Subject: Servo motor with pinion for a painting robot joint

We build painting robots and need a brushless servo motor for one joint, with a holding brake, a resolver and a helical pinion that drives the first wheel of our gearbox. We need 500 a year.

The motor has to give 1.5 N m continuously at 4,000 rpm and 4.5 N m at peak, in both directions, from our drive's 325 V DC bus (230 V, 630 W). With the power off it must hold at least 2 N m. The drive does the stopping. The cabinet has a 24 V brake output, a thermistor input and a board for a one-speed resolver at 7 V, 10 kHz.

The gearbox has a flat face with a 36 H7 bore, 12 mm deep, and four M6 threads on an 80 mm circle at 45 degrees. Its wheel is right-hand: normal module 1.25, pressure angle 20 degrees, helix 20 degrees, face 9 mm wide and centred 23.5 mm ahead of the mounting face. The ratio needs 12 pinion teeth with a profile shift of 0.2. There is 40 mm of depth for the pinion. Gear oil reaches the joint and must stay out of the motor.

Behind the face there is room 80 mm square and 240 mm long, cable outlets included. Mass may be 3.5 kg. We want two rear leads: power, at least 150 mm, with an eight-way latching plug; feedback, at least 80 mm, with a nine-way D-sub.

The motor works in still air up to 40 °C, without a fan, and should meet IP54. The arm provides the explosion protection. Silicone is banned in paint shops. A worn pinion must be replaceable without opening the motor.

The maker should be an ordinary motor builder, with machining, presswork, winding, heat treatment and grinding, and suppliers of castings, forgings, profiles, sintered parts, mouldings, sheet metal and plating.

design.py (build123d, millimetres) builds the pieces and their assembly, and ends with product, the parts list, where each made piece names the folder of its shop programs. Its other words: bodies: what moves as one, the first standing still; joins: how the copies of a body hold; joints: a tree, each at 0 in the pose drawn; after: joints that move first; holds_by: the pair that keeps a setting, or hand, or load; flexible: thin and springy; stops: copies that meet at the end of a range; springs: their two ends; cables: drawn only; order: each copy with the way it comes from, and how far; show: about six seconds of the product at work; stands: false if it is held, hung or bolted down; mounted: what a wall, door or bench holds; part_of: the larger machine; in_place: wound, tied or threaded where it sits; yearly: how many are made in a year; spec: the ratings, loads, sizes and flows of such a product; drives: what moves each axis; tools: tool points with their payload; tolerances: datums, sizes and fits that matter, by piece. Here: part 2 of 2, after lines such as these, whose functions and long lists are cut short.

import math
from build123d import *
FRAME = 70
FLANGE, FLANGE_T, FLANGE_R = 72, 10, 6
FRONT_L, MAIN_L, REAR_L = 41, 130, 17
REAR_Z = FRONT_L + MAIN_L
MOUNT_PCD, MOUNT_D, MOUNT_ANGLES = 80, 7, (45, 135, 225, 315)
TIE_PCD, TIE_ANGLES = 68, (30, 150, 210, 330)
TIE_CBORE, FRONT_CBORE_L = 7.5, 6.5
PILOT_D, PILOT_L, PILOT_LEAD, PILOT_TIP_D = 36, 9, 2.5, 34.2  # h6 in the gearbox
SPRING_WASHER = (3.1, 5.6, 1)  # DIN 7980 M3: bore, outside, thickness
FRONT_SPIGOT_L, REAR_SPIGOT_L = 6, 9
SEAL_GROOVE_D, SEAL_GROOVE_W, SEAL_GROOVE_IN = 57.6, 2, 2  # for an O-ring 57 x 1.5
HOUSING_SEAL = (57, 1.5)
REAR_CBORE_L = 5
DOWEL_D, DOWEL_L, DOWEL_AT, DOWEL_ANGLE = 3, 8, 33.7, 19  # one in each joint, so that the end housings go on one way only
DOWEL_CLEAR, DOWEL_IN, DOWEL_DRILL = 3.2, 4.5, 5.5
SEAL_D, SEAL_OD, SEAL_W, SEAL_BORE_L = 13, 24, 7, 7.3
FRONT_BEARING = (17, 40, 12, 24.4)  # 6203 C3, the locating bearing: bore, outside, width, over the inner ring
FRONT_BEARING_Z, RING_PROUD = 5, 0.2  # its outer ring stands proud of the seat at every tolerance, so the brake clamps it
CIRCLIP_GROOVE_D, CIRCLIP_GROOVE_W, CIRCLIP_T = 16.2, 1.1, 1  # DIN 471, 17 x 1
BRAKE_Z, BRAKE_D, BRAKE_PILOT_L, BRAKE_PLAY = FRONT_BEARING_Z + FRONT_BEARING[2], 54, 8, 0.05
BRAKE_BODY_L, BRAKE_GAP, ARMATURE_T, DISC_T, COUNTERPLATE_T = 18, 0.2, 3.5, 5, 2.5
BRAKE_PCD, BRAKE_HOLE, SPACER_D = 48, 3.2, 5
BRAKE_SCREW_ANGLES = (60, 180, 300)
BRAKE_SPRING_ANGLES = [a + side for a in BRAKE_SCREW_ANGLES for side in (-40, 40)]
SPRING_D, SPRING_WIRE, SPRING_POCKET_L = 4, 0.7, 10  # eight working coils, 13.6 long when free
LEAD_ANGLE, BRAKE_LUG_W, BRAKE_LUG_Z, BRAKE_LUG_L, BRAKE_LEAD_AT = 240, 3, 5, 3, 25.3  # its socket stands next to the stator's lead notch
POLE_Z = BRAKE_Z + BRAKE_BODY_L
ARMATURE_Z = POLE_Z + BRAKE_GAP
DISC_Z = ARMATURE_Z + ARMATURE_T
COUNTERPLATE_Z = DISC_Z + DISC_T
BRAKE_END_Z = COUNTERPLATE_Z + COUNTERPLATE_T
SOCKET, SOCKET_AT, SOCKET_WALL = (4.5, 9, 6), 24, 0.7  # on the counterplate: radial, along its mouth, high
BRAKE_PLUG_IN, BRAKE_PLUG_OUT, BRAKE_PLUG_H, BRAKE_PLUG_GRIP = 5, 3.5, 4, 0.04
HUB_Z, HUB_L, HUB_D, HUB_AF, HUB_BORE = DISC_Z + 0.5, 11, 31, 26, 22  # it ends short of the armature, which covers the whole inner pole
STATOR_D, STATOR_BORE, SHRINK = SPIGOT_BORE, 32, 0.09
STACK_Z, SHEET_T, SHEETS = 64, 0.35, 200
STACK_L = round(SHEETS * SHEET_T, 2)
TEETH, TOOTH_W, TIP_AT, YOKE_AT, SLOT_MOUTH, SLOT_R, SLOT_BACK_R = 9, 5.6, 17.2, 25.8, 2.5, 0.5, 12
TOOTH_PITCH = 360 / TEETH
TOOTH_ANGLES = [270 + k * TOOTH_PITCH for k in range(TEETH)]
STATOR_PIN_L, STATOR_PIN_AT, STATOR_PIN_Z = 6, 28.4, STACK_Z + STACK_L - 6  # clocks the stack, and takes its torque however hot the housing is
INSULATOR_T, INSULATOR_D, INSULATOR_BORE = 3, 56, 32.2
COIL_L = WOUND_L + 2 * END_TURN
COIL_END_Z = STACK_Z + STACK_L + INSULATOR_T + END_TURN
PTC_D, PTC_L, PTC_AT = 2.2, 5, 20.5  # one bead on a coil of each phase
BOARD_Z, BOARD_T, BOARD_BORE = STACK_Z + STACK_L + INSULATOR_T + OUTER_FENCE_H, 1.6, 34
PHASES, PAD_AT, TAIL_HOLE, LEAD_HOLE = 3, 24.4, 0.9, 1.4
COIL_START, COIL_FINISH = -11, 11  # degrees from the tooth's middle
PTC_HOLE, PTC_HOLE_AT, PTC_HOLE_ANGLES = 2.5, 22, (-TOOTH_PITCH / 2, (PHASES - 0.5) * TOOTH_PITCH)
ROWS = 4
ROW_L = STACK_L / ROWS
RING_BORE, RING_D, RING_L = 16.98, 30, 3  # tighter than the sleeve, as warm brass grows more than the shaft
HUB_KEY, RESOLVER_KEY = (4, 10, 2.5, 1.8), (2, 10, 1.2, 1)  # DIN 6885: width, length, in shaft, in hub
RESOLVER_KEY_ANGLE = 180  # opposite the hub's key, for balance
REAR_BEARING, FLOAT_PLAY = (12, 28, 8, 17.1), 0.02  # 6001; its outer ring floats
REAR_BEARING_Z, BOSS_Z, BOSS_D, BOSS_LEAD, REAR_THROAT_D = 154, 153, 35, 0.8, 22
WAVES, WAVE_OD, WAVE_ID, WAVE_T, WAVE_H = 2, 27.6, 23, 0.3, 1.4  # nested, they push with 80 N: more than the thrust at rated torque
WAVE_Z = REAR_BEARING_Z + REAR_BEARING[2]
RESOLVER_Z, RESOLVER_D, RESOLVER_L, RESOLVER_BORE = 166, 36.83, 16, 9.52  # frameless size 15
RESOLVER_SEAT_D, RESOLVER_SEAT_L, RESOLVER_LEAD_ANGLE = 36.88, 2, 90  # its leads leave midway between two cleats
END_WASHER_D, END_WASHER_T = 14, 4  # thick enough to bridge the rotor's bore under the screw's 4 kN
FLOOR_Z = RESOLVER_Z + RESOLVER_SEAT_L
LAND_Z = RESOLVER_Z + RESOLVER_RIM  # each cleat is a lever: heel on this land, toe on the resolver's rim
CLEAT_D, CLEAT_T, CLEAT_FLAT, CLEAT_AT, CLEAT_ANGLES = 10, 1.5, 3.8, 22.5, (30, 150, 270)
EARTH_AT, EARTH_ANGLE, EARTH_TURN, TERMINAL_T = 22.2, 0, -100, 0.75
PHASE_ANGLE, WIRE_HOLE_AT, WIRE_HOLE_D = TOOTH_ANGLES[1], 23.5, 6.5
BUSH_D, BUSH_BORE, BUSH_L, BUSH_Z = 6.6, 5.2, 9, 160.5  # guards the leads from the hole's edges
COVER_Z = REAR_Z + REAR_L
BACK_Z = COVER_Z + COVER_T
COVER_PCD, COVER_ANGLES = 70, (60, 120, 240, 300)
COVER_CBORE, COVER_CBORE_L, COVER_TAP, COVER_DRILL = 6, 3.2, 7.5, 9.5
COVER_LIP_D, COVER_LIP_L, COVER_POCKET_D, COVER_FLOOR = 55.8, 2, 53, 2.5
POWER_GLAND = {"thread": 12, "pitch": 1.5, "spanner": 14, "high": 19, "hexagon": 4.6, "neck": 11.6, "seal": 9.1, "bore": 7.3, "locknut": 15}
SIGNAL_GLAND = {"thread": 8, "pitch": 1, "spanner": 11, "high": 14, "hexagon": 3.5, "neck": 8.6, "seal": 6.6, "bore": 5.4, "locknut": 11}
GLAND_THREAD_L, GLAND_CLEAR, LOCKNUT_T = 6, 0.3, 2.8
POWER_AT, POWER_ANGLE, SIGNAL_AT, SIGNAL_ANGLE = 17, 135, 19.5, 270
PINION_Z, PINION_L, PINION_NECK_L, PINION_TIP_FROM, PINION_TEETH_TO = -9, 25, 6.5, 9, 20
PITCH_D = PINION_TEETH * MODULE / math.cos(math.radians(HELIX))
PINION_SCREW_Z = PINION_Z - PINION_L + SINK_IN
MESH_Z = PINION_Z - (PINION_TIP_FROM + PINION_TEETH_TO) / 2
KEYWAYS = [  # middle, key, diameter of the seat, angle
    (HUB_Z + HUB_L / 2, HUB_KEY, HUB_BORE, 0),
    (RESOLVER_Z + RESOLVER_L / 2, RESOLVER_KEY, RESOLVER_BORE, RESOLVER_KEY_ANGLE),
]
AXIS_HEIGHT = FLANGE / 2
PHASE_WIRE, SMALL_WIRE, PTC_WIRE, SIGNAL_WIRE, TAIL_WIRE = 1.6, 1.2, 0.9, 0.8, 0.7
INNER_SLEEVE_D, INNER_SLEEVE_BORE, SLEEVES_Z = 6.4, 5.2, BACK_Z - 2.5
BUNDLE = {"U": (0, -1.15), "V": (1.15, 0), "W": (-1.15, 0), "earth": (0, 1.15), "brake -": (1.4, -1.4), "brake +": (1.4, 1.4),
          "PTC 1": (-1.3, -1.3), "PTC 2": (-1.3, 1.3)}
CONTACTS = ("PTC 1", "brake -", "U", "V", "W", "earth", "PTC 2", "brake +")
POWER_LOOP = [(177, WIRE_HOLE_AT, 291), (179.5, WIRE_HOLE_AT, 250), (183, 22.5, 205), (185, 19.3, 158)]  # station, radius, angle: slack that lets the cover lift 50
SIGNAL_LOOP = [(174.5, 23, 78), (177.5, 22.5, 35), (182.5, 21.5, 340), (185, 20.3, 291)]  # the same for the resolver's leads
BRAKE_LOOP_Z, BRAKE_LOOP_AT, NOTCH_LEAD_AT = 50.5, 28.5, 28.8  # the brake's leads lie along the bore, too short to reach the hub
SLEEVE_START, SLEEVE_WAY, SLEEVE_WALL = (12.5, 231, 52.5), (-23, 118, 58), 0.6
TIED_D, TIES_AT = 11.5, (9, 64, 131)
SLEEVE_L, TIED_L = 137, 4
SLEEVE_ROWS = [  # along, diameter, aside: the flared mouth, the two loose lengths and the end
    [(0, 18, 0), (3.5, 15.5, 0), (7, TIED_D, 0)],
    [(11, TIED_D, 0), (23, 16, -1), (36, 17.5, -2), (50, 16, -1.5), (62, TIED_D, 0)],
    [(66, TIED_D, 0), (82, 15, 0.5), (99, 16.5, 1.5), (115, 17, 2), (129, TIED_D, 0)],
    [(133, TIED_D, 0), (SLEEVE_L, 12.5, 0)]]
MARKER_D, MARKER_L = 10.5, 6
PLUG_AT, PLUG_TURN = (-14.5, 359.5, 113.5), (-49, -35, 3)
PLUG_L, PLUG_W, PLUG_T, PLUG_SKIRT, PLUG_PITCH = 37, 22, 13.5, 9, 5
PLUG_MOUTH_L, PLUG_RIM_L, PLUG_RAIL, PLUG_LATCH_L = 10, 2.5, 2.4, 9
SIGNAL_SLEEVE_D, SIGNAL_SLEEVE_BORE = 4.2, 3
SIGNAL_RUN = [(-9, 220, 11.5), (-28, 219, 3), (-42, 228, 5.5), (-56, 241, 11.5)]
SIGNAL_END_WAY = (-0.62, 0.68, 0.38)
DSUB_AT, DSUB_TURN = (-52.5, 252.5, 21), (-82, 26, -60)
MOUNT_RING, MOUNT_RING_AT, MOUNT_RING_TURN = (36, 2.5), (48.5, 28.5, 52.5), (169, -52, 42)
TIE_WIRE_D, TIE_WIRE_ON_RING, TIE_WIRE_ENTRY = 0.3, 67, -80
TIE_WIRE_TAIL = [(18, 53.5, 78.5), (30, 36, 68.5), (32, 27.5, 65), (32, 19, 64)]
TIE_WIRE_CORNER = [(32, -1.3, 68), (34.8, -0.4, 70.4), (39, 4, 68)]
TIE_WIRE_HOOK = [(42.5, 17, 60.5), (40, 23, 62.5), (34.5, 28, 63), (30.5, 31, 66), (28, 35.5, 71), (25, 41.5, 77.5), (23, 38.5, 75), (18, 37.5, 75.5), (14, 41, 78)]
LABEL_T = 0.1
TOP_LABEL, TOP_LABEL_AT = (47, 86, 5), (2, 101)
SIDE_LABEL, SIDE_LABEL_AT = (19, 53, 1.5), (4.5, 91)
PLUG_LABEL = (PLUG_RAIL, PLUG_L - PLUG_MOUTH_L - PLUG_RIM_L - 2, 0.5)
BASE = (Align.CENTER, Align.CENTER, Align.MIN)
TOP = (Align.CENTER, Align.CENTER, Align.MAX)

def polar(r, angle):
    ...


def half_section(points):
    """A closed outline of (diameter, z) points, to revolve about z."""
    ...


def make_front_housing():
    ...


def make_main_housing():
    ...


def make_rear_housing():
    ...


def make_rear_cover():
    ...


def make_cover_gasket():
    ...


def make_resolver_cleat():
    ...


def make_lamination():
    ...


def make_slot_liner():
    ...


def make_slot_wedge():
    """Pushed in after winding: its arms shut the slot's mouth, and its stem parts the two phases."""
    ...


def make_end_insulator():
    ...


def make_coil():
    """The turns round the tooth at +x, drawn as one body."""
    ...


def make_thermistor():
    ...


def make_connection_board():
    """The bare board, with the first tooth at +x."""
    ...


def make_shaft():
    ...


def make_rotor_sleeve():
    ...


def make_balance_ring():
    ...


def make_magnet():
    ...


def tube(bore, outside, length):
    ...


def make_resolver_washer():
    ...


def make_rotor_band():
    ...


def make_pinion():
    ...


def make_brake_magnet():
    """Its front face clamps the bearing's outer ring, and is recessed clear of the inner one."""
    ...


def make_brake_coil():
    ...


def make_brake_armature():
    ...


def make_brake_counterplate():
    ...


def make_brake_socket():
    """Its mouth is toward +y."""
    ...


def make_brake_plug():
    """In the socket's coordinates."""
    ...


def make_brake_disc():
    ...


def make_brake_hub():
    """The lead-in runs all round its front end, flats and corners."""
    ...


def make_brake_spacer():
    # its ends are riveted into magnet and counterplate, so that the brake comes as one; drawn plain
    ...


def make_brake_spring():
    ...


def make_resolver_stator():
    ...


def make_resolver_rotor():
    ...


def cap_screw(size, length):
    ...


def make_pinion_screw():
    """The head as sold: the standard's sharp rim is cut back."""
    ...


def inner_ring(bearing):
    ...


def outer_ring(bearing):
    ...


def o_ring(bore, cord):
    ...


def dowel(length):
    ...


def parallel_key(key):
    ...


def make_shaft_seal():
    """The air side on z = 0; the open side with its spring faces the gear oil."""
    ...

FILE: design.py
def make_wave_washer():
    wave = (WAVE_H - WAVE_T) / 2
    rims = [Edge.make_spline([(*polar(d / 2, a), wave + wave * math.cos(math.radians(3 * a))) for a in range(0, 360, 10)], periodic=True) for d in (WAVE_ID, WAVE_OD)]
    with BuildPart() as washer:
        extrude(Face.make_surface_from_curves(*rims), amount=WAVE_T, dir=(0, 0, 1))
    return washer.part


def make_circlip():
    inner, back, lug, gap, wide, hole = CIRCLIP_GROOVE_D / 2, 2.3, 3.8, 3.3, 3.4, 1.7
    across = (gap + wide) / 2
    with BuildPart() as ring:
        with BuildSketch():
            with Locations((0, 0.2 * back)):
                Circle(inner + 0.8 * back)
            with Locations((-across, -0.6 * inner), (across, -0.6 * inner)):
                Rectangle(wide, inner + lug, align=(Align.CENTER, Align.MAX))
            Circle(inner + lug, mode=Mode.INTERSECT)
            Circle(inner, mode=Mode.SUBTRACT)
            Rectangle(gap, inner + 2 * lug, align=(Align.CENTER, Align.MAX), mode=Mode.SUBTRACT)
            down = math.sqrt((inner + lug - hole) ** 2 - across**2)
            with Locations((-across, -down), (across, -down)):
                Circle(hole / 2, mode=Mode.SUBTRACT)
        extrude(amount=CIRCLIP_T)
    return ring.part


def hexagon(spanner, z, high):
    with BuildPart(mode=Mode.PRIVATE) as piece:
        with Locations((0, 0, z)):
            Cylinder(0.578 * spanner, high, align=BASE)
        chamfer(piece.faces().sort_by(Axis.Z)[-1].edges(), 0.05 * spanner)
        with BuildSketch(Plane.XY.offset(z)):
            RegularPolygon(spanner / 2, 6, major_radius=False)
        extrude(amount=high, mode=Mode.INTERSECT)
    return piece.part


def gland_body(gland):
    """The hexagon seats on z = 0; the entry thread points to -z."""
    thread, neck, top, end = gland["thread"], gland["neck"], 0.66 * gland["high"], -GLAND_THREAD_L
    with BuildPart() as body:
        add(hexagon(gland["spanner"], 0, gland["hexagon"]))
        revolve(half_section([(0, end), (thread - 1, end), (thread, end + 0.5), (thread, 0.5), (neck, 0.5), (neck, top), (0, top)]), Axis.Z)
        revolve(half_section([(0, end), (gland["bore"], end), (gland["bore"], gland["hexagon"]), (gland["seal"], gland["hexagon"]), (gland["seal"], top), (0, top)]), Axis.Z, mode=Mode.SUBTRACT)
    return body.part


def gland_seal(gland, sleeve):
    """As the dome nut has squeezed it onto the sleeve."""
    floor, high = gland["hexagon"], gland["high"]
    with BuildPart() as seal:
        revolve(half_section([(sleeve, floor), (gland["seal"], floor), (gland["seal"], 0.7 * high), (gland["bore"] + 0.6, 0.93 * high), (sleeve, 0.93 * high)]), Axis.Z)
    return seal.part


def gland_nut(gland):
    spanner, high, low, mouth = gland["spanner"], gland["high"], gland["hexagon"] + 1, gland["bore"] + 0.6
    with BuildPart() as nut:
        with Locations((0, 0, low)):
            Cylinder(0.48 * spanner, high - low, align=BASE)
        fillet(nut.edges().sort_by(Axis.Z)[-1], 0.16 * spanner)
        add(hexagon(spanner, low, 0.64 * high - low))
        revolve(half_section([(0, low), (gland["neck"], low), (gland["neck"], 0.67 * high), (gland["seal"], 0.7 * high), (mouth, 0.93 * high), (mouth, high), (0, high)]), Axis.Z, mode=Mode.SUBTRACT)
    return nut.part


def gland_locknut(gland):
    with BuildPart() as nut:
        add(hexagon(gland["locknut"], 0, LOCKNUT_T))
        Cylinder(gland["thread"] / 2, LOCKNUT_T, align=BASE, mode=Mode.SUBTRACT)
    return nut.part


def cable_tie(bundle):
    """Drawn closed round a bundle along z, its head toward +x."""
    with BuildPart() as tie:
        with BuildSketch():
            Circle(bundle / 2 + 1)
            Circle(bundle / 2, mode=Mode.SUBTRACT)
        extrude(amount=2.5 / 2, both=True)
        with BuildSketch(Plane.YZ.offset(bundle / 2 + 0.5)):
            RectangleRounded(5, 4.7, 1)
        extrude(amount=3.6)
        with Locations((bundle / 2 + 4, 0, 0)):
            Box(3, 1, 2.5)  # the cut tail
    return tie.part


def make_spring_washer():
    """Pressed flat."""
    bore, outside, thick = SPRING_WASHER
    with BuildPart() as washer:
        add(tube(bore, outside, thick))
        Box(outside, 0.3, thick, align=(Align.MIN, Align.CENTER, Align.MIN), mode=Mode.SUBTRACT)
    return washer.part


def make_wall_bush():
    return tube(BUSH_BORE, BUSH_D, BUSH_L)


def make_earth_terminal():
    with BuildPart() as lug:
        with BuildSketch():
            Circle(5.7 / 2)
            Rectangle(5, 2.8, align=(Align.MIN, Align.CENTER))
            Circle(3.2 / 2, mode=Mode.SUBTRACT)
        extrude(amount=TERMINAL_T)
        with BuildSketch(Plane.YZ.offset(4.2)):
            with Locations((0, 1.65)):
                Circle(1.65)
                Circle(PHASE_WIRE / 2, mode=Mode.SUBTRACT)
        extrude(amount=4.8)
    return lug.part


def label(width, length, corner):
    with BuildPart() as film:
        with BuildSketch():
            RectangleRounded(width, length, corner)
        extrude(amount=LABEL_T)
    return film.part


# ---- Pigtails

def make_power_sleeve():
    """Loose sleeving, gathered onto the wires under each tie."""
    with BuildPart() as sleeve:
        for along in TIES_AT:
            with Locations((0, 0, along)):
                Cylinder(TIED_D / 2, TIED_L)
        for rows in SLEEVE_ROWS:
            for along, d, aside in rows:
                with BuildSketch(Plane.XY.offset(along)), Locations((aside, 0)):
                    Circle(d / 2)
            loft()
        for along, d, aside in sum(SLEEVE_ROWS, []):
            with BuildSketch(Plane.XY.offset(along)), Locations((aside, 0)):
                Circle((INNER_SLEEVE_D if d == TIED_D else d - 2 * SLEEVE_WALL) / 2)
        loft(ruled=True, mode=Mode.SUBTRACT)
    return sleeve.part


def make_lead_marker():
    return tube(INNER_SLEEVE_D, MARKER_D, MARKER_L)


PLUG_WAYS = [((column - 0.5) * PLUG_PITCH, (row - 1.5) * PLUG_PITCH) for row in range(4) for column in range(2)]


def make_power_plug():
    """The wires enter the skirt at z = 0; the mouth is at +z."""
    top, far = -PLUG_W / 2 - PLUG_RAIL / 2 + 0.2, PLUG_T / 2 - 0.4
    with BuildPart() as plug:
        Box(PLUG_T, PLUG_W, PLUG_L, align=BASE)
        with Locations((0, 0, PLUG_L)):
            Box(PLUG_T + 1.6, PLUG_W + 1, PLUG_MOUTH_L, align=TOP)
            Box(PLUG_T - 2, PLUG_W - 2, PLUG_SKIRT, align=TOP, mode=Mode.SUBTRACT)
        Box(PLUG_T + 1.2, PLUG_W + 1, PLUG_RIM_L, align=BASE)
        Box(PLUG_T - 2, PLUG_W - 2, PLUG_SKIRT, align=BASE, mode=Mode.SUBTRACT)
        with Locations((-1.5, -PLUG_W / 2, PLUG_SKIRT)):  # the latch window
            Box(4, 3, PLUG_L, align=BASE, mode=Mode.SUBTRACT)
        with Locations((1.7, top, PLUG_SKIRT)):  # the latch arm and its thumb pad
            Box(PLUG_RAIL, PLUG_RAIL, PLUG_L - PLUG_SKIRT, align=BASE)
            with Locations((-0.5, -0.6, 0)):
                Box(PLUG_RAIL + 1.5, PLUG_RAIL, PLUG_LATCH_L, align=BASE)
        with Locations((far, top, 0)):  # the keying rail, which stands higher at both ends
            Box(PLUG_RAIL, PLUG_RAIL, PLUG_L, align=BASE)
            for z, length in ((0, PLUG_RIM_L), (PLUG_L - PLUG_MOUTH_L, PLUG_MOUTH_L)):
                with Locations((0, -1, z)):
                    Box(PLUG_RAIL, PLUG_RAIL, length, align=BASE)
        with Locations([(x, y, PLUG_L - PLUG_SKIRT) for x, y in PLUG_WAYS]):  # tab contacts
            Box(2.4, 0.6, 7, align=BASE)
    return plug.part


PLUG_LABEL_PLACE = Location((PLUG_T / 2 - 0.4, -PLUG_W / 2 - PLUG_RAIL + 0.2, (PLUG_L - PLUG_MOUTH_L + PLUG_RIM_L) / 2), (90, 0, 0))
DSUB_WAYS = [((k - 2) * 2.77, 1.42) for k in range(5)] + [((k - 1.5) * 2.77, -1.42) for k in range(4)]
DSUB_BACK = 6.5


def d_outline(length, width, corner):
    with BuildSketch(mode=Mode.PRIVATE) as outline:
        Trapezoid(length, width, 80, rotation=180)
        fillet(outline.vertices(), corner)
    return outline.sketch


def make_dsub_shell():
    """DE-9: the flange on z = 0, the mating side at +z."""
    with BuildPart() as shell:
        with BuildSketch():
            RectangleRounded(30.8, 12.5, 1.2)
            with GridLocations(25, 0, 2, 1):
                Circle(3.05 / 2, mode=Mode.SUBTRACT)
        extrude(amount=0.8)
        extrude(d_outline(18.6, 9.1, 2.6), amount=6.7)
        extrude(d_outline(20, 10.6, 2.4), amount=-3)
        fillet(shell.edges().group_by(Axis.Z)[0], 0.8)
        extrude(d_outline(21.6, 11.8, 2.8), amount=-1)  # the rear shell's rim
        extrude(d_outline(17.6, 8.3, 2.2), amount=7, both=True, mode=Mode.SUBTRACT)
    return shell.part


def make_dsub_insert():
    with BuildPart() as insert:
        extrude(Plane.XY.offset(1) * d_outline(17.6, 8.3, 2.2), amount=-1 - DSUB_BACK)
        with Locations([(x, y, 1) for x, y in DSUB_WAYS]):
            Cylinder(0.5, 5, align=BASE)
    return insert.part


MOTOR = Plane((0, 0, AXIS_HEIGHT), x_dir=(-1, 0, 0), z_dir=(0, 1, 0)).location
SLEEVE = Plane(SLEEVE_START, x_dir=Vector(SLEEVE_WAY).cross(Vector(0, 0, -1)), z_dir=SLEEVE_WAY).location
PLUG, DSUB, MOUNT_RING_PLACE = Location(PLUG_AT, PLUG_TURN), Location(DSUB_AT, DSUB_TURN), Location(MOUNT_RING_AT, MOUNT_RING_TURN)


def at(z, r=0, angle=0, turn=0, flip=False):
    """A place in the motor: at a station, a radius and an angle, turned about its own z and, if flipped, facing the front."""
    return MOTOR * Rot(0, 0, angle) * Pos(r, 0, z) * Rot(0, 0, turn) * Rot(180 * flip, 0, 0)


def spot(place, x=0, y=0, z=0):
    return (place * Pos(x, y, z)).position


def way(place, x=0, y=0, z=1):
    return (spot(place, x, y, z) - place.position).normalized()


def lead_path(gland, r, angle, run, heading):
    """The edges from inside the cover straight through a gland, and on through the points of run."""
    start, bend = (spot(at(z, r, angle)) for z in (SLEEVES_Z, BACK_Z + gland["high"] - 1))
    return [Edge.make_line(start, bend), Edge.make_spline([bend, *run], tangents=[(0, 1, 0), heading])]


SIGNAL_PATH = Wire(lead_path(SIGNAL_GLAND, SIGNAL_AT, SIGNAL_ANGLE, SIGNAL_RUN, SIGNAL_END_WAY))
POWER_PATH = Wire([*lead_path(POWER_GLAND, POWER_AT, POWER_ANGLE, [SLEEVE_START], way(SLEEVE)), Edge.make_line(SLEEVE_START, spot(SLEEVE, z=SLEEVE_L + MARKER_L - 2))])
EARTH_LUG, BRAKE_SOCKET = at(FLOOR_Z, EARTH_AT, EARTH_ANGLE, EARTH_TURN), at(BRAKE_END_Z, SOCKET_AT, LEAD_ANGLE)


def sleeving(path, outside, bore):
    """Drawn where it lies in the product."""
    with BuildPart() as sleeve:
        with BuildSketch(Plane(path @ 0, z_dir=path % 0)):
            Circle(outside / 2)
            Circle(bore / 2, mode=Mode.SUBTRACT)
        sweep(path=path)
    return sleeve.part


def make_signal_sleeve():
    return sleeving(SIGNAL_PATH, SIGNAL_SLEEVE_D, SIGNAL_SLEEVE_BORE)


def make_inner_sleeve():
    return sleeving(POWER_PATH, INNER_SLEEVE_D, INNER_SLEEVE_BORE)


def make_tie_wire():
    """Through a mounting hole, round the flange's corner and once round the O-ring; drawn where it lies in the product."""
    x, z = polar((MOUNT_PCD + MOUNT_D - TIE_WIRE_D) / 2 - 0.02, 45)
    hole = [(x, y, AXIS_HEIGHT + z) for y in (FLANGE_T, 0)]
    cord, wrap = MOUNT_RING_PLACE * Rot(0, 0, TIE_WIRE_ON_RING) * Pos(sum(MOUNT_RING) / 2, 0, 0), (MOUNT_RING[1] + TIE_WIRE_D) / 2 + 0.02
    turn = [spot(cord, x, k * 0.12, z) for k, (x, z) in enumerate(polar(wrap, TIE_WIRE_ENTRY - 45 * k) for k in range(10))]
    with BuildPart() as wire:
        with BuildLine() as path:
            Spline(*TIE_WIRE_TAIL, hole[0], tangents=[Vector(TIE_WIRE_TAIL[1]) - Vector(TIE_WIRE_TAIL[0]), (0, -1, 0)])
            Line(*hole)
            Spline(hole[1], *TIE_WIRE_CORNER, *turn, *TIE_WIRE_HOOK, tangents=[(0, -1, 0), Vector(TIE_WIRE_HOOK[-1]) - Vector(TIE_WIRE_HOOK[-2])])
        with BuildSketch(Plane(path.line @ 0, z_dir=path.line % 0)):
            Circle(TIE_WIRE_D / 2)
        sweep(path=path.line)
    return wire.part


if __name__ == "__main__":
    lamination, liner, wedge, insulator, coil = make_lamination(), make_slot_liner(), make_slot_wedge(), make_end_insulator(), make_coil()
    thermistor, magnet, wave_washer, housing_dowel = make_thermistor(), make_magnet(), make_wave_washer(), dowel(DOWEL_L)
    balance_ring, cleat, spacer, spring = make_balance_ring(), make_resolver_cleat(), make_brake_spacer(), make_brake_spring()
    m4x45, m4x20, m4x12, m3x40, m3x10, m3x8, m3x6 = (cap_screw(*size) for size in ((4, 45), (4, 20), (4, 12), (3, 40), (3, 10), (3, 8), (3, 6)))
    housing_seal, sleeve_tie = o_ring(*HOUSING_SEAL), cable_tie(TIED_D)
    groove = SEAL_GROOVE_IN + SEAL_GROOVE_W / 2
    key_places = [at(middle, seat / 2 - key[2], angle) * Rot(0, 90, 0) for middle, key, seat, angle in KEYWAYS]
    spring_washer, on_washer = make_spring_washer(), Pos(0, 0, SPRING_WASHER[2])
    brake_seats = [at(BRAKE_END_Z, BRAKE_PCD / 2, a) for a in BRAKE_SCREW_ANGLES]
    cleat_seats = [at(LAND_Z + CLEAT_T, CLEAT_AT, a) for a in CLEAT_ANGLES]
    earth_seat = at(FLOOR_Z + TERMINAL_T, EARTH_AT, EARTH_ANGLE)
    power_outlet, signal_outlet = at(BACK_Z, POWER_AT, POWER_ANGLE, 30), at(BACK_Z, SIGNAL_AT, SIGNAL_ANGLE, 30)
    under_floor, first_tooth = Location((0, 0, -COVER_FLOOR), (180, 0, 0)), TOOTH_ANGLES[0]
    assembly = Compound(children=[
        at(0) * make_front_housing(),  # Front housing-1
        at(FRONT_L) * make_main_housing(),  # Main housing-1
        at(REAR_Z) * make_rear_housing(),  # Rear housing-1
        at(COVER_Z) * make_rear_cover(),  # Rear cover-1
        at(COVER_Z) * make_cover_gasket(),  # Cover gasket-1
        *[at(z) * housing_seal for z in (FRONT_L + FRONT_SPIGOT_L - groove, REAR_Z - REAR_SPIGOT_L + groove)],  # Housing seal
        *[at(FRONT_CBORE_L, TIE_PCD / 2, a, flip=True) * m4x45 for a in TIE_ANGLES],  # Front screw
        *[at(REAR_Z + REAR_L - REAR_CBORE_L, TIE_PCD / 2, a) * m4x20 for a in TIE_ANGLES],  # Rear screw
        *[at(BACK_Z - COVER_CBORE_L, COVER_PCD / 2, a) * m3x10 for a in COVER_ANGLES],  # Cover screw
        *[at(z, DOWEL_AT, DOWEL_ANGLE) * housing_dowel for z in (FRONT_L + DOWEL_IN - DOWEL_L, REAR_Z - DOWEL_IN)],  # Housing dowel
        at(STATOR_PIN_Z, STATOR_PIN_AT, first_tooth) * Rot(0, 90, 0) * dowel(STATOR_PIN_L),  # Stator pin-1
        *[at(STACK_Z + k * SHEET_T, angle=first_tooth) * lamination for k in range(SHEETS)],  # Lamination
        *[place * insulator for place in (at(STACK_Z, angle=first_tooth, flip=True), at(STACK_Z + STACK_L, angle=first_tooth))],  # End insulator
        *[at(STACK_Z - INSULATOR_T, angle=a + TOOTH_PITCH / 2) * liner for a in TOOTH_ANGLES],  # Slot liner
        *[at(STACK_Z + STACK_L / 2, angle=a) * coil for a in TOOTH_ANGLES],  # Coil
        *[at(COIL_END_Z - COIL_L, angle=a + TOOTH_PITCH / 2) * wedge for a in TOOTH_ANGLES],  # Slot wedge
        *[at(COIL_END_Z, PTC_AT, a) * thermistor for a in TOOTH_ANGLES[:PHASES]],  # Thermistor
        at(BOARD_Z, angle=first_tooth) * make_connection_board(),  # Connection board-1
        at(0) * make_shaft(),  # Shaft-1
        key_places[0] * parallel_key(HUB_KEY),  # Hub key-1
        key_places[1] * parallel_key(RESOLVER_KEY),  # Resolver key-1
        at(STACK_Z) * make_rotor_sleeve(),  # Rotor sleeve-1
        *[at(z) * balance_ring for z in (STACK_Z - RING_L, STACK_Z + STACK_L)],  # Balance ring
        *[at(STACK_Z + row * ROW_L + 0.05) * magnet for row in range(ROWS)],  # Magnet
        at(STACK_Z) * make_rotor_band(),  # Rotor band-1
        at(PINION_Z, flip=True) * make_pinion(),  # Pinion-1
        at(PINION_SCREW_Z, flip=True) * make_pinion_screw(),  # Pinion screw-1
        at(SEAL_BORE_L - PILOT_L, flip=True) * make_shaft_seal(),  # Shaft seal-1
        at(FRONT_BEARING_Z) * inner_ring(FRONT_BEARING),  # Front bearing inner-1
        at(FRONT_BEARING_Z) * outer_ring(FRONT_BEARING),  # Front bearing outer-1
        at(FRONT_BEARING_Z - CIRCLIP_T, turn=-90) * make_circlip(),  # Circlip-1
        at(REAR_BEARING_Z) * inner_ring(REAR_BEARING),  # Rear bearing inner-1
        at(REAR_BEARING_Z) * outer_ring(REAR_BEARING),  # Rear bearing outer-1
        *[at(WAVE_Z + k * WAVE_T) * wave_washer for k in range(WAVES)],  # Wave washer
        at(BRAKE_Z) * make_brake_magnet(),  # Brake magnet-1
        at(BRAKE_Z) * make_brake_coil(),  # Brake coil-1
        *[at(POLE_Z - SPRING_POCKET_L, BRAKE_PCD / 2, a) * spring for a in BRAKE_SPRING_ANGLES],  # Brake spring
        *[at(POLE_Z, BRAKE_PCD / 2, a) * spacer for a in BRAKE_SCREW_ANGLES],  # Brake spacer
        at(ARMATURE_Z) * make_brake_armature(),  # Brake armature-1
        at(DISC_Z) * make_brake_disc(),  # Brake disc-1
        at(COUNTERPLATE_Z) * make_brake_counterplate(),  # Brake counterplate-1
        BRAKE_SOCKET * make_brake_socket(),  # Brake socket-1
        BRAKE_SOCKET * make_brake_plug(),  # Brake plug-1
        *[place * spring_washer for place in brake_seats],  # Brake washer
        *[place * on_washer * m3x40 for place in brake_seats],  # Brake screw
        at(HUB_Z) * make_brake_hub(),  # Brake hub-1
        at(RESOLVER_Z, angle=RESOLVER_KEY_ANGLE) * make_resolver_rotor(),  # Resolver rotor-1
        at(RESOLVER_Z + RESOLVER_L) * make_resolver_washer(),  # Resolver washer-1
        at(RESOLVER_Z + RESOLVER_L + END_WASHER_T) * m4x12,  # Resolver screw-1
        at(RESOLVER_Z) * make_resolver_stator(),  # Resolver stator-1
        *[at(LAND_Z, CLEAT_AT, a) * cleat for a in CLEAT_ANGLES],  # Resolver cleat
        *[place * spring_washer for place in cleat_seats],  # Cleat washer
        *[place * on_washer * m3x8 for place in cleat_seats],  # Cleat screw
        EARTH_LUG * make_earth_terminal(),  # Earth terminal-1
        earth_seat * spring_washer,  # Earth washer-1
        earth_seat * on_washer * m3x6,  # Earth screw-1
        at(BUSH_Z, WIRE_HOLE_AT, PHASE_ANGLE) * make_wall_bush(),  # Wall bush-1
        power_outlet * gland_body(POWER_GLAND),  # Power gland body-1
        power_outlet * gland_seal(POWER_GLAND, INNER_SLEEVE_D),  # Power gland seal-1
        power_outlet * gland_nut(POWER_GLAND),  # Power gland nut-1
        power_outlet * under_floor * gland_locknut(POWER_GLAND),  # Power gland locknut-1
        signal_outlet * gland_body(SIGNAL_GLAND),  # Signal gland body-1
        signal_outlet * gland_seal(SIGNAL_GLAND, SIGNAL_SLEEVE_D),  # Signal gland seal-1
        signal_outlet * gland_nut(SIGNAL_GLAND),  # Signal gland nut-1
        signal_outlet * under_floor * gland_locknut(SIGNAL_GLAND),  # Signal gland locknut-1
        Location() * make_inner_sleeve(),  # Inner sleeve-1
        SLEEVE * make_power_sleeve(),  # Power sleeve-1
        *[SLEEVE * Location((0, 0, along), (0, 0, 15)) * sleeve_tie for along in TIES_AT],  # Sleeve tie
        SLEEVE * Pos(0, 0, SLEEVE_L - 2) * make_lead_marker(),  # Lead marker-1
        PLUG * make_power_plug(),  # Power plug-1
        PLUG * PLUG_LABEL_PLACE * label(*PLUG_LABEL),  # Plug label-1
        Location() * make_signal_sleeve(),  # Signal sleeve-1
        DSUB * make_dsub_shell(),  # Signal plug shell-1
        DSUB * make_dsub_insert(),  # Signal plug insert-1
        MOUNT_RING_PLACE * o_ring(*MOUNT_RING),  # Mounting O-ring-1
        Location() * make_tie_wire(),  # Tie wire-1
        MOTOR * Location((TOP_LABEL_AT[0], FRAME / 2, TOP_LABEL_AT[1]), (-90, 0, 0)) * label(*TOP_LABEL),  # Service label-1
        MOTOR * Location((FRAME / 2, *SIDE_LABEL_AT), (0, 90, 90)) * label(*SIDE_LABEL),  # Rating label-1
    ])


def copies(name, count):
    return [f"{name}-{k + 1}" for k in range(count)]


BRAKE = "spring-applied holding brake 2.5 N m, 24 V 10 W, class F, 54 x 29, with socket, for a square hub"
RESOLVER = "frameless brushless resolver size 15, one speed, 7 V 10 kHz, 36.83 x 16, bore 9.52 with keyway"
DSUB_PLUG = "D-sub plug DE-9 with crimp contacts, 5 A"

POWER_OUTLET = "brass cable gland M12 x 1.5, cable 3 to 6.5 mm, IP68"
SIGNAL_OUTLET = "miniature brass cable gland M8 x 1, cable 3 to 5 mm, IP68"
TIE = {"bought": "cable tie 2.5 x 100, nylon, 80 N", "material": "pa66", "finish": "black plastic", "grams": 0.3, "flexible": True}
WASHER = {"bought": "spring lock washer M3, DIN 7980, square section, 3.1 x 5.6 x 1", "material": "spring steel", "finish": "zinc steel", "grams": 0.13}
RPM, RATED, PEAK = 4000, 1.5, 4.5
FRONTWARD, REARWARD = [0, -1, 0], [0, 1, 0]
MAGNETS, LAMINATIONS, THERMISTORS = copies("Magnet", ROWS), copies("Lamination", SHEETS), copies("Thermistor", PHASES)
COILS, LINERS, WEDGES = copies("Coil", TEETH), copies("Slot liner", TEETH), copies("Slot wedge", TEETH)
BRAKE_PARTS = ["Brake magnet-1", "Brake coil-1", *copies("Brake spring", 6), *copies("Brake spacer", 3), "Brake armature-1", "Brake disc-1", "Brake counterplate-1", "Brake socket-1"]


def gland_pieces(name, bought, gland, grams):
    thread = {"d": gland["thread"], "pitch": gland["pitch"], "from": [0, 0, 0]}
    brass = {"bought": bought, "material": "brass", "finish": "nickel"}
    return {f"{name} body": {**brass, "grams": grams[0], "threads": [{**thread, "male": True, "to": [0, 0, -GLAND_THREAD_L]}]},
            f"{name} seal": {"bought": bought, "material": "rubber NBR", "finish": "black rubber", "grams": grams[1]},
            f"{name} nut": {**brass, "grams": grams[2]},
            f"{name} locknut": {**brass, "bought": f"thin brass locknut M{gland['thread']} x {gland['pitch']} for a gland, {gland['locknut']} across flats", "grams": grams[3],
                                "threads": [{**thread, "male": False, "to": [0, 0, LOCKNUT_T]}]}}


def put(names, side, travel):
    return {"put": [names] if isinstance(names, str) else names, "from": list(side), "travel": travel}


def outward(angle):
    return way(at(0, angle=angle), 1, 0, 0)


def wire(d, colour, stations):
    return {"d": d, "finish": f"{colour} plastic", "through": [["frame", list(point), list(heading)] for point, heading in stations]}


def station(z, r, angle, aside=0, heading=(0, 0, 1)):
    """A point of a wire in the motor and its heading: outward, round, rearward."""
    place = at(z, r, angle)
    return spot(place, 0, aside), way(place, *heading)


def shares(count):
    return [k / count for k in range(count + 1)]


def loop(first, rows, r, angle):
    """From a station through the points of a slack loop, and into a gland: a bend, a sweep and a bend, each with its shares."""
    points = [spot(at(*row)) for row in rows]
    start, end = Edge.make_tangent_arc(*first, points[0]), Edge.make_tangent_arc(spot(at(SLEEVES_Z - 0.7, r, angle)), FRONTWARD, points[-1])
    return [(start, shares(3)), (Edge.make_spline(points, tangents=[start % 1, -(end % 1)]), shares(12)), (Edge.make_tangent_arc(end @ 1, -(end % 1), end @ 0), shares(3))]


def alongside(offset, *runs):
    """Stations along (path, shares) that follow each other, each the same way off the path's middle."""
    stations, before = [], runs[0][0] % 0
    for path, places in runs:
        for share in places[bool(stations):]:
            heading = path % share
            offset, before = offset - (before + heading) * (offset.dot(heading) / (1 + before.dot(heading))), heading
            stations.append((path @ share + offset, heading))
    return stations


POWER_SLACK = loop(station(BUSH_Z + BUSH_L, WIRE_HOLE_AT, PHASE_ANGLE), POWER_LOOP, POWER_AT, POWER_ANGLE)
SIGNAL_SLACK = loop(station(RESOLVER_Z + RESOLVER_L / 2, RESOLVER_D / 2, RESOLVER_LEAD_ANGLE, heading=(1, 0, 0)), SIGNAL_LOOP, SIGNAL_AT, SIGNAL_ANGLE)


def to_power_plug(lead):
    """From the wall bush round the slack loop, through gland and sleeve, to the lead's contact."""
    out, aside = BUNDLE[lead]
    run = alongside(station(0, WIRE_HOLE_AT + out, PHASE_ANGLE, aside)[0] - station(0, WIRE_HOLE_AT, PHASE_ANGLE)[0],
                    *POWER_SLACK, *zip(POWER_PATH.edges(), (shares(1), shares(6), shares(1))))
    return [station(BUSH_Z, WIRE_HOLE_AT + out, PHASE_ANGLE, aside), *run, (spot(PLUG, *PLUG_WAYS[CONTACTS.index(lead)], PLUG_SKIRT), way(PLUG))]


def coil_tail(angle):
    return {**wire(TAIL_WIRE, "brown", [station(z, PAD_AT, angle) for z in (COIL_END_Z, BOARD_Z + BOARD_T)]), "finish": "copper"}


def phase_lead(k, colour):
    return wire(PHASE_WIRE, colour, [station(BOARD_Z + BOARD_T, PAD_AT, TOOTH_ANGLES[k]), *to_power_plug("UVW"[k])])


def earth_lead():
    """From its lug over the other leads, which it joins in the loop."""
    return wire(PHASE_WIRE, "#c8c020", [(spot(EARTH_LUG, 8.5, 0, 1.65), way(EARTH_LUG, 1, 0, 0)), station(FLOOR_Z + 7.5, WIRE_HOLE_AT, PHASE_ANGLE + 7, heading=(0, -1, 1.2)),
                                        *to_power_plug("earth")[6:]])


def brake_coil_lead(side, colour):
    return wire(SMALL_WIRE, colour, [station(z, BRAKE_LEAD_AT, LEAD_ANGLE, side * SMALL_WIRE * 0.55) for z in (BRAKE_Z + BRAKE_LUG_Z + BRAKE_LUG_L, BRAKE_END_Z)])


def brake_lead(side, lead, colour):
    """From the brake's plug along the bore, and through the stator's notch, in which it slides."""
    aside = side * SMALL_WIRE * 0.55
    start = spot(BRAKE_SOCKET, 0, SOCKET[1] / 2 + BRAKE_PLUG_OUT, SOCKET[2] / 2 - aside), way(BRAKE_SOCKET, 0, 1, 0)
    arc = [station(BRAKE_LOOP_Z - aside, BRAKE_LOOP_AT, angle, heading=(0, 1, 0)) for angle in range(LEAD_ANGLE + 50, round(PHASE_ANGLE), 25)]
    notch = [station(z, NOTCH_LEAD_AT, PHASE_ANGLE, aside) for z in (BRAKE_LOOP_Z + 7.5, BOARD_Z + BOARD_T)]
    return wire(SMALL_WIRE, colour, [start, *arc, *notch, *to_power_plug(lead)])


def bead_end(k, side, heading):
    return station(COIL_END_Z + PTC_D / 2, PTC_AT, TOOTH_ANGLES[k], side * PTC_L / 2, (0, heading, 0))


def thermistor_link(k):
    return wire(PTC_WIRE, "white", [bead_end(k, 1, 1), bead_end(k + 1, -1, 1)])


def thermistor_lead(end, lead):
    """From the first or the last bead through its hole in the board."""
    side, angle = 2 * end - 1, TOOTH_ANGLES[0] + PTC_HOLE_ANGLES[end]
    across = station((BOARD_Z + BUSH_Z) / 2 + 2, PTC_AT, (angle + PHASE_ANGLE) / 2, heading=(0, -side, 0.25))
    return wire(PTC_WIRE, "white", [bead_end(end * (PHASES - 1), side, side), station(BOARD_Z + BOARD_T / 2, PTC_HOLE_AT, angle, heading=(0, side / 2, 1)), across, *to_power_plug(lead)])


def resolver_lead(k, colour):
    aside, rearward = polar(0.9, 60 * k + 30)
    run = alongside(way(at(0, angle=RESOLVER_LEAD_ANGLE), 0, aside, rearward) * 0.9, *SIGNAL_SLACK, (SIGNAL_PATH, shares(16)))
    return wire(SIGNAL_WIRE, colour, [*run, (spot(DSUB, *DSUB_WAYS[(6, 7, 2, 1, 0, 5)[k]], -DSUB_BACK), way(DSUB))])


product = {
    "name": "Robot joint servo motor with helical pinion",
    "yearly": 500,
    "part_of": "painting robot",
    "stands": False,
    "mounted": ["Front housing-1"],
    "pieces": {
        "Front housing": {"folder": "front_housing", "material": "aluminium 6061-T6", "finish": "aluminium"},
        "Main housing": {"folder": "main_housing", "material": "aluminium 6063-T6", "finish": "aluminium"},
        "Rear housing": {"folder": "rear_housing", "material": "aluminium 6061-T6", "finish": "aluminium"},
        "Rear cover": {"folder": "rear_cover", "material": "aluminium 6061-T6", "finish": "aluminium"},
        "Cover gasket": {"folder": "cover_gasket", "material": "rubber FKM", "finish": "black rubber"},
        "Lamination": {"folder": "lamination", "material": "electrical steel M270-35A", "finish": "steel"},
        "End insulator": {"folder": "end_insulator", "material": "PBT-GF30 V0", "finish": "#d8d0b8 plastic"},
        "Slot liner": {"folder": "slot_liner", "material": "PET", "finish": "white plastic", "flexible": True},  # aramid-faced polyester film of class F
        "Slot wedge": {"folder": "slot_wedge", "material": "PET", "finish": "white plastic", "flexible": True},  # the same film
        "Connection board": {"folder": "connection_board", "material": "FR4", "finish": "green plastic"},
        "Shaft": {"folder": "shaft", "material": "alloy steel 42CrMo4", "finish": "steel"},
        "Rotor sleeve": {"folder": "rotor_sleeve", "material": "free-cutting steel 11SMnPb30", "finish": "steel"},
        "Balance ring": {"folder": "balance_ring", "material": "brass C360", "finish": "brass"},
        "Pinion": {"folder": "pinion", "material": "case-hardening steel 16MnCr5", "finish": "#56544f steel"},  # flanks as hobbed and hardened, where a gear shop grinds them
        "Resolver washer": {"folder": "resolver_washer", "material": "structural steel S355", "finish": "zinc steel"},
        "Resolver cleat": {"folder": "resolver_cleat", "material": "stainless spring steel 301", "finish": "stainless steel"},
        "Coil": {"bought": "enamelled copper winding wire 0.63, class H, 56 turns, impregnated", "material": "copper", "finish": "copper", "grams": 29},  # wound on the tooth; its turns are one body
        "Thermistor": {"bought": "bead of a triple PTC winding thermistor 130 C, DIN 44082", "material": "ceramic in PTFE", "finish": "blue plastic", "grams": 0.3},
        "Magnet": {"bought": "radially oriented ring magnet NdFeB 38SH, 30.6 x 25 x 17.4, nickel plated, unmagnetised", "material": "neodymium", "finish": "nickel", "grams": 31.5},
        "Rotor band": {"bought": "aramid cord, wound wet in epoxy, 0.3 thick", "material": "aramid cord", "finish": "#b89a30 plastic", "grams": 2.7},
        "Brake magnet": {"bought": BRAKE, "material": "mild steel S235", "finish": "zinc steel", "grams": 186},
        "Brake coil": {"bought": BRAKE, "material": "copper, potted", "finish": "copper", "grams": 49},
        "Brake spring": {"bought": BRAKE, "material": "spring steel", "finish": "steel", "grams": 0.3},
        "Brake spacer": {"bought": BRAKE, "material": "steel C45", "finish": "steel", "grams": 0.8},
        "Brake armature": {"bought": BRAKE, "material": "mild steel S235", "finish": "nitrided grey steel", "grams": 48},
        "Brake disc": {"bought": BRAKE, "material": "friction composite", "finish": "#504030 plastic", "grams": 7},
        "Brake counterplate": {"bought": BRAKE, "material": "mild steel S235", "finish": "nitrided grey steel", "grams": 28},
        "Brake socket": {"bought": BRAKE, "material": "PA46, tinned brass pins", "finish": "#eeeadc plastic", "grams": 0.3},
        "Brake plug": {"bought": "2-way keyed crimp plug, pitch 2, 3 A, 125 C, friction lock", "material": "PA46, tinned bronze contacts", "finish": "#eeeadc plastic", "grams": 0.2},
        "Brake hub": {"bought": "square brake hub 26 across flats, bore 22 with keyway", "material": "steel C45", "finish": "blackened steel", "grams": 22},
        "Resolver stator": {"bought": RESOLVER, "material": "iron and copper in a stainless case", "finish": "stainless steel", "grams": 55},
        "Resolver rotor": {"bought": RESOLVER, "material": "iron and copper", "finish": "steel", "grams": 22},
        "Front bearing inner": {"bought": "BEARING 6203", "grams": 19},
        "Front bearing outer": {"bought": "BEARING 6203", "grams": 46},
        "Rear bearing inner": {"bought": "BEARING 6001", "grams": 6},
        "Rear bearing outer": {"bought": "BEARING 6001", "grams": 16},
        "Wave washer": {"bought": "wave spring washer for bearing 6001, 27.6 x 23 x 0.3, 40 N", "material": "spring steel", "finish": "bright steel", "grams": 0.43, "flexible": True},
        "Circlip": {"bought": "shaft circlip DIN 471 17 x 1, groove 16.2 x 1.1", "material": "spring steel", "finish": "blackened spring steel", "grams": 0.8},
        "Hub key": {"bought": "parallel key DIN6885 A 4 x 4 x 10, steel C45", "material": "steel C45", "finish": "bright steel", "grams": 1.1},
        "Resolver key": {"bought": "parallel key DIN6885 A 2 x 2 x 10, steel C45", "material": "steel C45", "finish": "bright steel", "grams": 0.3},
        "Housing dowel": {"bought": "ISO2338 3x8"},
        "Stator pin": {"bought": "ISO2338 3x6"},
        "Shaft seal": {"bought": "rotary shaft seal 13 x 24 x 7, type AS, FKM", "material": "rubber FKM", "finish": "black rubber", "grams": 4.5},
        "Housing seal": {"bought": "ORING 57x1.5", "material": "rubber FKM"},
        "Mounting O-ring": {"bought": "ORING 36x2.5", "material": "rubber NBR"},
        "Front screw": {"bought": "ISO4762 M4x45", "finish": "blackened steel"},
        "Rear screw": {"bought": "ISO4762 M4x20"},
        "Cover screw": {"bought": "ISO4762 M3x10"},
        "Brake screw": {"bought": "ISO4762 M3x40"},
        "Resolver screw": {"bought": "ISO4762 M4x12"},
        "Cleat screw": {"bought": "ISO4762 M3x8"},
        "Earth screw": {"bought": "ISO4762 M3x6"},
        "Brake washer": WASHER,
        "Cleat washer": WASHER,
        "Earth washer": WASHER,
        "Pinion screw": {"bought": "ISO10642 M5x70", "finish": "#78767a steel"},
        "Earth terminal": {"bought": "bare crimp ring terminal M3, 0.5-1.5 mm2", "material": "copper, tinned", "finish": "tin", "grams": 0.4},
        **gland_pieces("Power gland", POWER_OUTLET, POWER_GLAND, (8.7, 0.4, 5.7, 1.5)),
        **gland_pieces("Signal gland", SIGNAL_OUTLET, SIGNAL_GLAND, (4, 0.2, 2.7, 1)),
        # A paint shop bars silicone: every sleeve, seal and compound is free of it.
        "Wall bush": {"bought": "FKM sleeving 5.2 x 0.7, 9 long", "material": "rubber FKM", "finish": "black rubber", "grams": 0.2},
        "Sleeve tie": TIE,
        "Power sleeve": {"bought": "chloroprene sleeving 15 x 0.6, 137 long", "material": "rubber CR", "finish": "black rubber", "grams": 5.5},
        "Inner sleeve": {"bought": "adhesive-lined heat-shrink sleeving 12/4, polyolefin elastomer, 125 C", "material": "TPE", "finish": "#a08820 rubber", "grams": 2},
        "Tie wire": {"bought": "soft tinned binding wire 0.3", "material": "soft steel wire", "finish": "zinc steel", "grams": 0.1},
        "Lead marker": {"bought": "chloroprene marker sleeve 10 x 6", "material": "rubber CR", "finish": "#eeeadc rubber", "grams": 0.3},
        "Signal sleeve": {"bought": "adhesive-lined heat-shrink sleeving 6/2, polyolefin elastomer, 125 C", "material": "TPE", "finish": "#e8b818 rubber", "grams": 0.7},
        "Power plug": {"bought": "8-way latching power plug, pitch 5, crimp tab contacts 600 V 12 A", "material": "PBT-GF30 V0", "finish": "black plastic", "grams": 11},
        "Signal plug shell": {"bought": DSUB_PLUG, "material": "steel, tinned", "finish": "nickel", "grams": 3.5},
        "Signal plug insert": {"bought": DSUB_PLUG, "material": "PBT-GF30 V0", "finish": "black plastic", "grams": 2},
        "Plug label": {"bought": "self-adhesive polyester marking strip 2.4 x 22.5", "material": "PET", "finish": "white plastic", "grams": 0.01, "flexible": True},
        "Service label": {"bought": "self-adhesive polyester label 47 x 86", "material": "PET", "finish": "white plastic", "grams": 0.5, "flexible": True},
        "Rating label": {"bought": "self-adhesive polyester label 19 x 53", "material": "PET", "finish": "#d8b030 plastic", "grams": 0.1, "flexible": True},
    },
    "bodies": {
        "frame": ["Front housing-1"],
        "rotor": ["Shaft-1", "Hub key-1", "Resolver key-1", "Rotor sleeve-1", *copies("Balance ring", 2), *MAGNETS, "Rotor band-1", "Pinion-1", "Pinion screw-1",
                  "Front bearing inner-1", "Rear bearing inner-1", "Brake hub-1", "Circlip-1", "Resolver rotor-1", "Resolver washer-1", "Resolver screw-1",
                  "Brake disc-1"],  # it turns with the hub, and also slides 0.1 along it when the brake opens
        "armature": ["Brake armature-1"],
    },
    "joins": [
        *[[a, b, "glue"] for a, b in zip(LAMINATIONS, LAMINATIONS[1:])],  # the sheets' bonding varnish
        *[[sheet, "Main housing-1", "press"] for sheet in LAMINATIONS],  # shrunk in as one stack
        ["End insulator-1", LAMINATIONS[0], "glue"], ["End insulator-2", LAMINATIONS[-1], "glue"],  # impregnating resin, as for liners, coils, wedges, thermistors and board
        *[[name, f"End insulator-{k}", "glue"] for name in LINERS + COILS for k in (1, 2)],
        *[[wedge, liner, "glue"] for wedge, liner in zip(WEDGES, LINERS)],
        *[[bead, coil, "glue"] for bead, coil in zip(THERMISTORS, COILS)],
        ["Connection board-1", "End insulator-2", "glue"],
        *[[name, "Main housing-1", "press"] for name in ("Stator pin-1", *copies("Housing dowel", 2))],
        *[[name, "Shaft-1", "press"] for name in ("Pinion-1", "Brake hub-1", "Front bearing inner-1", "Rear bearing inner-1")],
        *[[name, "Shaft-1", "press"] for name in ("Rotor sleeve-1", *copies("Balance ring", 2))],  # shrunk on: the sleeve at 300 C, the rings at 250 C
        *[[name, "Shaft-1", "glue"] for name in ("Pinion screw-1", "Resolver screw-1")],  # threadlocker
        *[[name, "Main housing-1", "glue"] for name in copies("Front screw", 4) + copies("Rear screw", 4)],  # threadlocker
        *[[name, "Rear housing-1", "glue"] for name in copies("Cover screw", 4)],  # threadlocker
        *[[name, other, "glue"] for name in MAGNETS for other in ("Rotor sleeve-1", "Rotor band-1")],  # toughened epoxy, cured at 80 C
        ["Circlip-1", "Shaft-1", "snap"],
        ["Wall bush-1", "Rear housing-1", "press"],
        ["Brake plug-1", "Brake socket-1", "press"],
        ["Shaft seal-1", "Front housing-1", "press"],  # drawn as fitted: its rubber skin is sold 0.2 over the bore
        ["Inner sleeve-1", "Power gland seal-1", "press"], ["Signal sleeve-1", "Signal gland seal-1", "press"],  # the dome nuts squeeze the seals on
        ["Power sleeve-1", "Inner sleeve-1", "press"], ["Lead marker-1", "Inner sleeve-1", "press"],  # the one squeezed on by its ties, the other stretched on
        ["Tie wire-1", "Front housing-1", "tie"], ["Tie wire-1", "Mounting O-ring-1", "linked"],
        *[[name, "Power sleeve-1", "tie"] for name in copies("Sleeve tie", len(TIES_AT))],
        ["Service label-1", "Main housing-1", "glue"], ["Rating label-1", "Main housing-1", "glue"], ["Plug label-1", "Power plug-1", "glue"],
    ],
    "joints": [
        {"name": "shaft", "type": "hinge", "on": "frame", "moves": "rotor", "at": [0, 0, AXIS_HEIGHT], "axis": REARWARD, "after": {"brake": BRAKE_GAP}},
        {"name": "brake", "type": "slide", "on": "frame", "moves": "armature", "at": [0, ARMATURE_Z, AXIS_HEIGHT], "axis": FRONTWARD, "range": [0, BRAKE_GAP],
         "holds_by": ["Brake armature-1", "Brake disc-1"]},  # the springs shut it; its own coil opens it, an electromagnet that is not among the drives
    ],
    "stops": [
        {"joint": "brake", "at": 0, "between": ["Brake armature-1", "Brake disc-1"]},
        {"joint": "brake", "at": BRAKE_GAP, "between": ["Brake armature-1", "Brake magnet-1"]},
    ],
    "springs": [{"copy": f"Brake spring-{k + 1}", "from": ["frame", list(spot(at(POLE_Z - SPRING_POCKET_L, BRAKE_PCD / 2, a)))], "to": ["armature", list(spot(at(ARMATURE_Z, BRAKE_PCD / 2, a)))]}
                for k, a in enumerate(BRAKE_SPRING_ANGLES)],
    "drives": [
        {"joint": "shaft", "by": ["Coil-1", "Magnet-1"], "rated": RATED, "peak": PEAK, "speed": RPM * 6, "brake": True},
    ],
    "tools": [{"on": "Pinion-1", "at": [0, MESH_Z, AXIS_HEIGHT], "payload_kg": 0}],
    # Supply, all from the robot's cabinet, which also holds the drive, the fuses and the stop circuit:
    #   three phases from the axis drive's 325 V bus, 2.5 A rated and 7.8 A peak: power plug, 0.75 mm2 leads, connection board, the starts of coils 1 to 3; star point on the board
    #   protective earth: power plug, 0.75 mm2 lead, its own screw in the rear housing
    #   brake, 24 V 0.4 A from the brake output, which the stop circuit cuts: power plug, two 0.25 mm2 leads through the stator's notch, brake plug
    #   three thermistors in series, 2.5 V sense input: power plug, two 0.14 mm2 leads
    #   resolver, 7 V 10 kHz 50 mA from the measuring board, sine and cosine back to it: D-sub, six 0.08 mm2 leads
    # The sleeves' adhesive lining bonds and seals the leads, and the glands grip the sleeves; the lining is not drawn
    "cables": [
        *[coil_tail(tooth + end) for tooth in TOOTH_ANGLES for end in (COIL_START, COIL_FINISH)],
        *[phase_lead(k, colour) for k, colour in enumerate(("red", "yellow", "black"))],
        earth_lead(),
        brake_coil_lead(-1, "blue"), brake_coil_lead(1, "brown"), brake_lead(-1, "brake -", "blue"), brake_lead(1, "brake +", "brown"),
        thermistor_lead(0, "PTC 1"), *[thermistor_link(k) for k in range(PHASES - 1)], thermistor_lead(1, "PTC 2"),
        *[resolver_lead(k, colour) for k, colour in enumerate(("blue", "white", "red", "yellow", "black", "#e08070"))],
    ],
    "order": [
        {"group": "stator", "steps": [
            {"put": [LAMINATIONS[0]]},
            *[put(name, REARWARD, 2) for name in LAMINATIONS[1:]],
            put("End insulator-1", FRONTWARD, 12), put("End insulator-2", REARWARD, 12),
            put(LINERS, REARWARD, 90),
            {"put": COILS, "in_place": "wound"},
            put(WEDGES, REARWARD, 92), put(THERMISTORS, REARWARD, 10),
            put("Connection board-1", REARWARD, 10)]},  # tails and leads are soldered, and all is impregnated, with the notches masked
        {"group": "front shield", "steps": [
            {"put": ["Front housing-1"]},
            put("Housing seal-1", REARWARD, 10), put("Shaft seal-1", FRONTWARD, 10)]},
        {"group": "rotor", "steps": [
            {"put": ["Shaft-1"]},
            put("Balance ring-1", REARWARD, 125), put("Rotor sleeve-1", REARWARD, 122),
            *[put(name, REARWARD, 122) for name in MAGNETS],
            put("Balance ring-2", REARWARD, 52),
            {"put": ["Rotor band-1"], "in_place": "wound"},
            put("Resolver key-1", outward(RESOLVER_KEY_ANGLE), 10),  # the magnetising fixture takes its angle from this key
            put("Hub key-1", outward(0), 10), put("Brake hub-1", FRONTWARD, 52),  # the rotor is balanced here
            put(["Rear bearing outer-1", "Rear bearing inner-1"], REARWARD, 32),
            put(BRAKE_PARTS, FRONTWARD, 54),  # in the open and with no force: the loose brake is turned until its disc takes the hub
            put(["Front bearing outer-1", "Front bearing inner-1"], FRONTWARD, 18), put("Circlip-1", FRONTWARD, 6),
            put("@front shield", FRONTWARD, 50),  # slides over bearing and brake, so turned that the socket will meet the stator's lead notch
            put(copies("Brake washer", 3), REARWARD, 5), put(copies("Brake screw", 3), REARWARD, 45),
            put("Brake plug-1", way(BRAKE_SOCKET, 0, 1, 0), 6)]},  # it goes in when the front joint is still 30 open; its leads are drawn back through the stator as the joint shuts
        {"group": "rear shield", "steps": [
            {"put": ["Rear housing-1"]},
            *[put(name, FRONTWARD, 14) for name in copies("Wave washer", WAVES)[::-1]],
            put("Wall bush-1", REARWARD, 30), put("Housing seal-2", FRONTWARD, 25)]},
        {"group": "cover", "steps": [
            {"put": ["Rear cover-1"]},
            put("Cover gasket-1", FRONTWARD, 5),
            *[put([f"{name} gland {part}-1" for part in ("body", "seal", "nut")], REARWARD, 10) for name in ("Power", "Signal")],
            put(["Power gland locknut-1", "Signal gland locknut-1"], FRONTWARD, 10)]},
        {"put": ["Main housing-1"]},
        put("Housing dowel-1", FRONTWARD, 8), put("Housing dowel-2", REARWARD, 8), put("Stator pin-1", outward(TOOTH_ANGLES[0]), 10),
        put("@stator", REARWARD, 125),  # into the housing at 180 C, its notch on the pin; once it is cold, the brake's leads are threaded through their notch
        put("@rotor", FRONTWARD, 145), put(copies("Front screw", 4), FRONTWARD, 56),  # on a guide; nothing is pressed in the closed motor
        put("@rear shield", REARWARD, 32), put(copies("Rear screw", 4), REARWARD, 30),  # the leads are drawn taut through the bush, so that their slack lies behind the wall
        put("Pinion-1", FRONTWARD, 40), put("Pinion screw-1", FRONTWARD, 75),  # the taper leads the shank through the seal
        put(["Resolver rotor-1", "Resolver stator-1"], REARWARD, 25), put("Resolver washer-1", REARWARD, 10), put("Resolver screw-1", REARWARD, 16),
        *[{"put": [f"Resolver cleat-{k + 1}"], "path": [list(outward(a) * 1.1), [0, 25, 0]]} for k, a in enumerate(CLEAT_ANGLES)],
        put(copies("Cleat washer", 3), REARWARD, 25), put(copies("Cleat screw", 3), REARWARD, 30),  # the stator is first turned the few degrees to the electrical zero
        put("Earth terminal-1", REARWARD, 25), put("Earth washer-1", REARWARD, 25), put("Earth screw-1", REARWARD, 30),
        put("@cover", REARWARD, 15),
        {"put": ["Signal sleeve-1", "Inner sleeve-1"], "in_place": "threaded"},  # already shrunk on the leads, they pass the slack glands as the cover comes on; the dome nuts are tightened last
        put(copies("Cover screw", 4), REARWARD, 15),
        put("Power sleeve-1", way(SLEEVE), 145), put("Lead marker-1", way(SLEEVE), 10),
        {"put": copies("Sleeve tie", len(TIES_AT)), "in_place": "tied"},
        put("Power plug-1", way(PLUG), 15), put("Plug label-1", way(PLUG, 0, -1, 0), 5),
        put(["Signal plug shell-1", "Signal plug insert-1"], way(DSUB), 15),
        put("Rating label-1", [-1, 0, 0], 5), put("Service label-1", [0, 0, 1], 5),
        put("Mounting O-ring-1", [1, 0, 0], 20), {"put": ["Tie wire-1"], "in_place": "tied"},
    ],
    "show": [
        {"move": {"brake": BRAKE_GAP}, "seconds": 0.5},
        {"move": {"shaft": 1080}, "seconds": 2.2},
        {"move": {"shaft": -360}, "seconds": 2.2},
        {"move": {"shaft": 0}, "seconds": 0.8},
        {"move": {"brake": 0}, "seconds": 0.5},
    ],
    "tolerances": {  # the stack's shrink fit
        "Main housing": {"features": [{"at": [0, 0, STACK_Z + STACK_L / 2 - FRONT_L], "d": STATOR_D, "size": [-0.012, 0.018]}]},  # J7
        "Lamination": {"features": [{"at": [0, 0, SHEET_T / 2], "d": STATOR_D + SHRINK, "size": [-0.015, 0.07]}]},  # the blank grows as the die wears
    },
    "spec": {
        "grams": 2700,
        "volts": 230, "watts": 630,
        "mates": [["Front housing-1", "PCD 80"]],
        "loads": [{"joint": "shaft", "newton_metres": PEAK},  # with its tooth force and thrust
                  {"on": "Pinion-1", "newtons": 620, "way": [0, 0, -1], "at": [0, MESH_Z, AXIS_HEIGHT]},
                  {"on": "Pinion-1", "newtons": 210, "way": FRONTWARD, "at": [0, MESH_Z, AXIS_HEIGHT + PITCH_D / 2]}],
    },
}
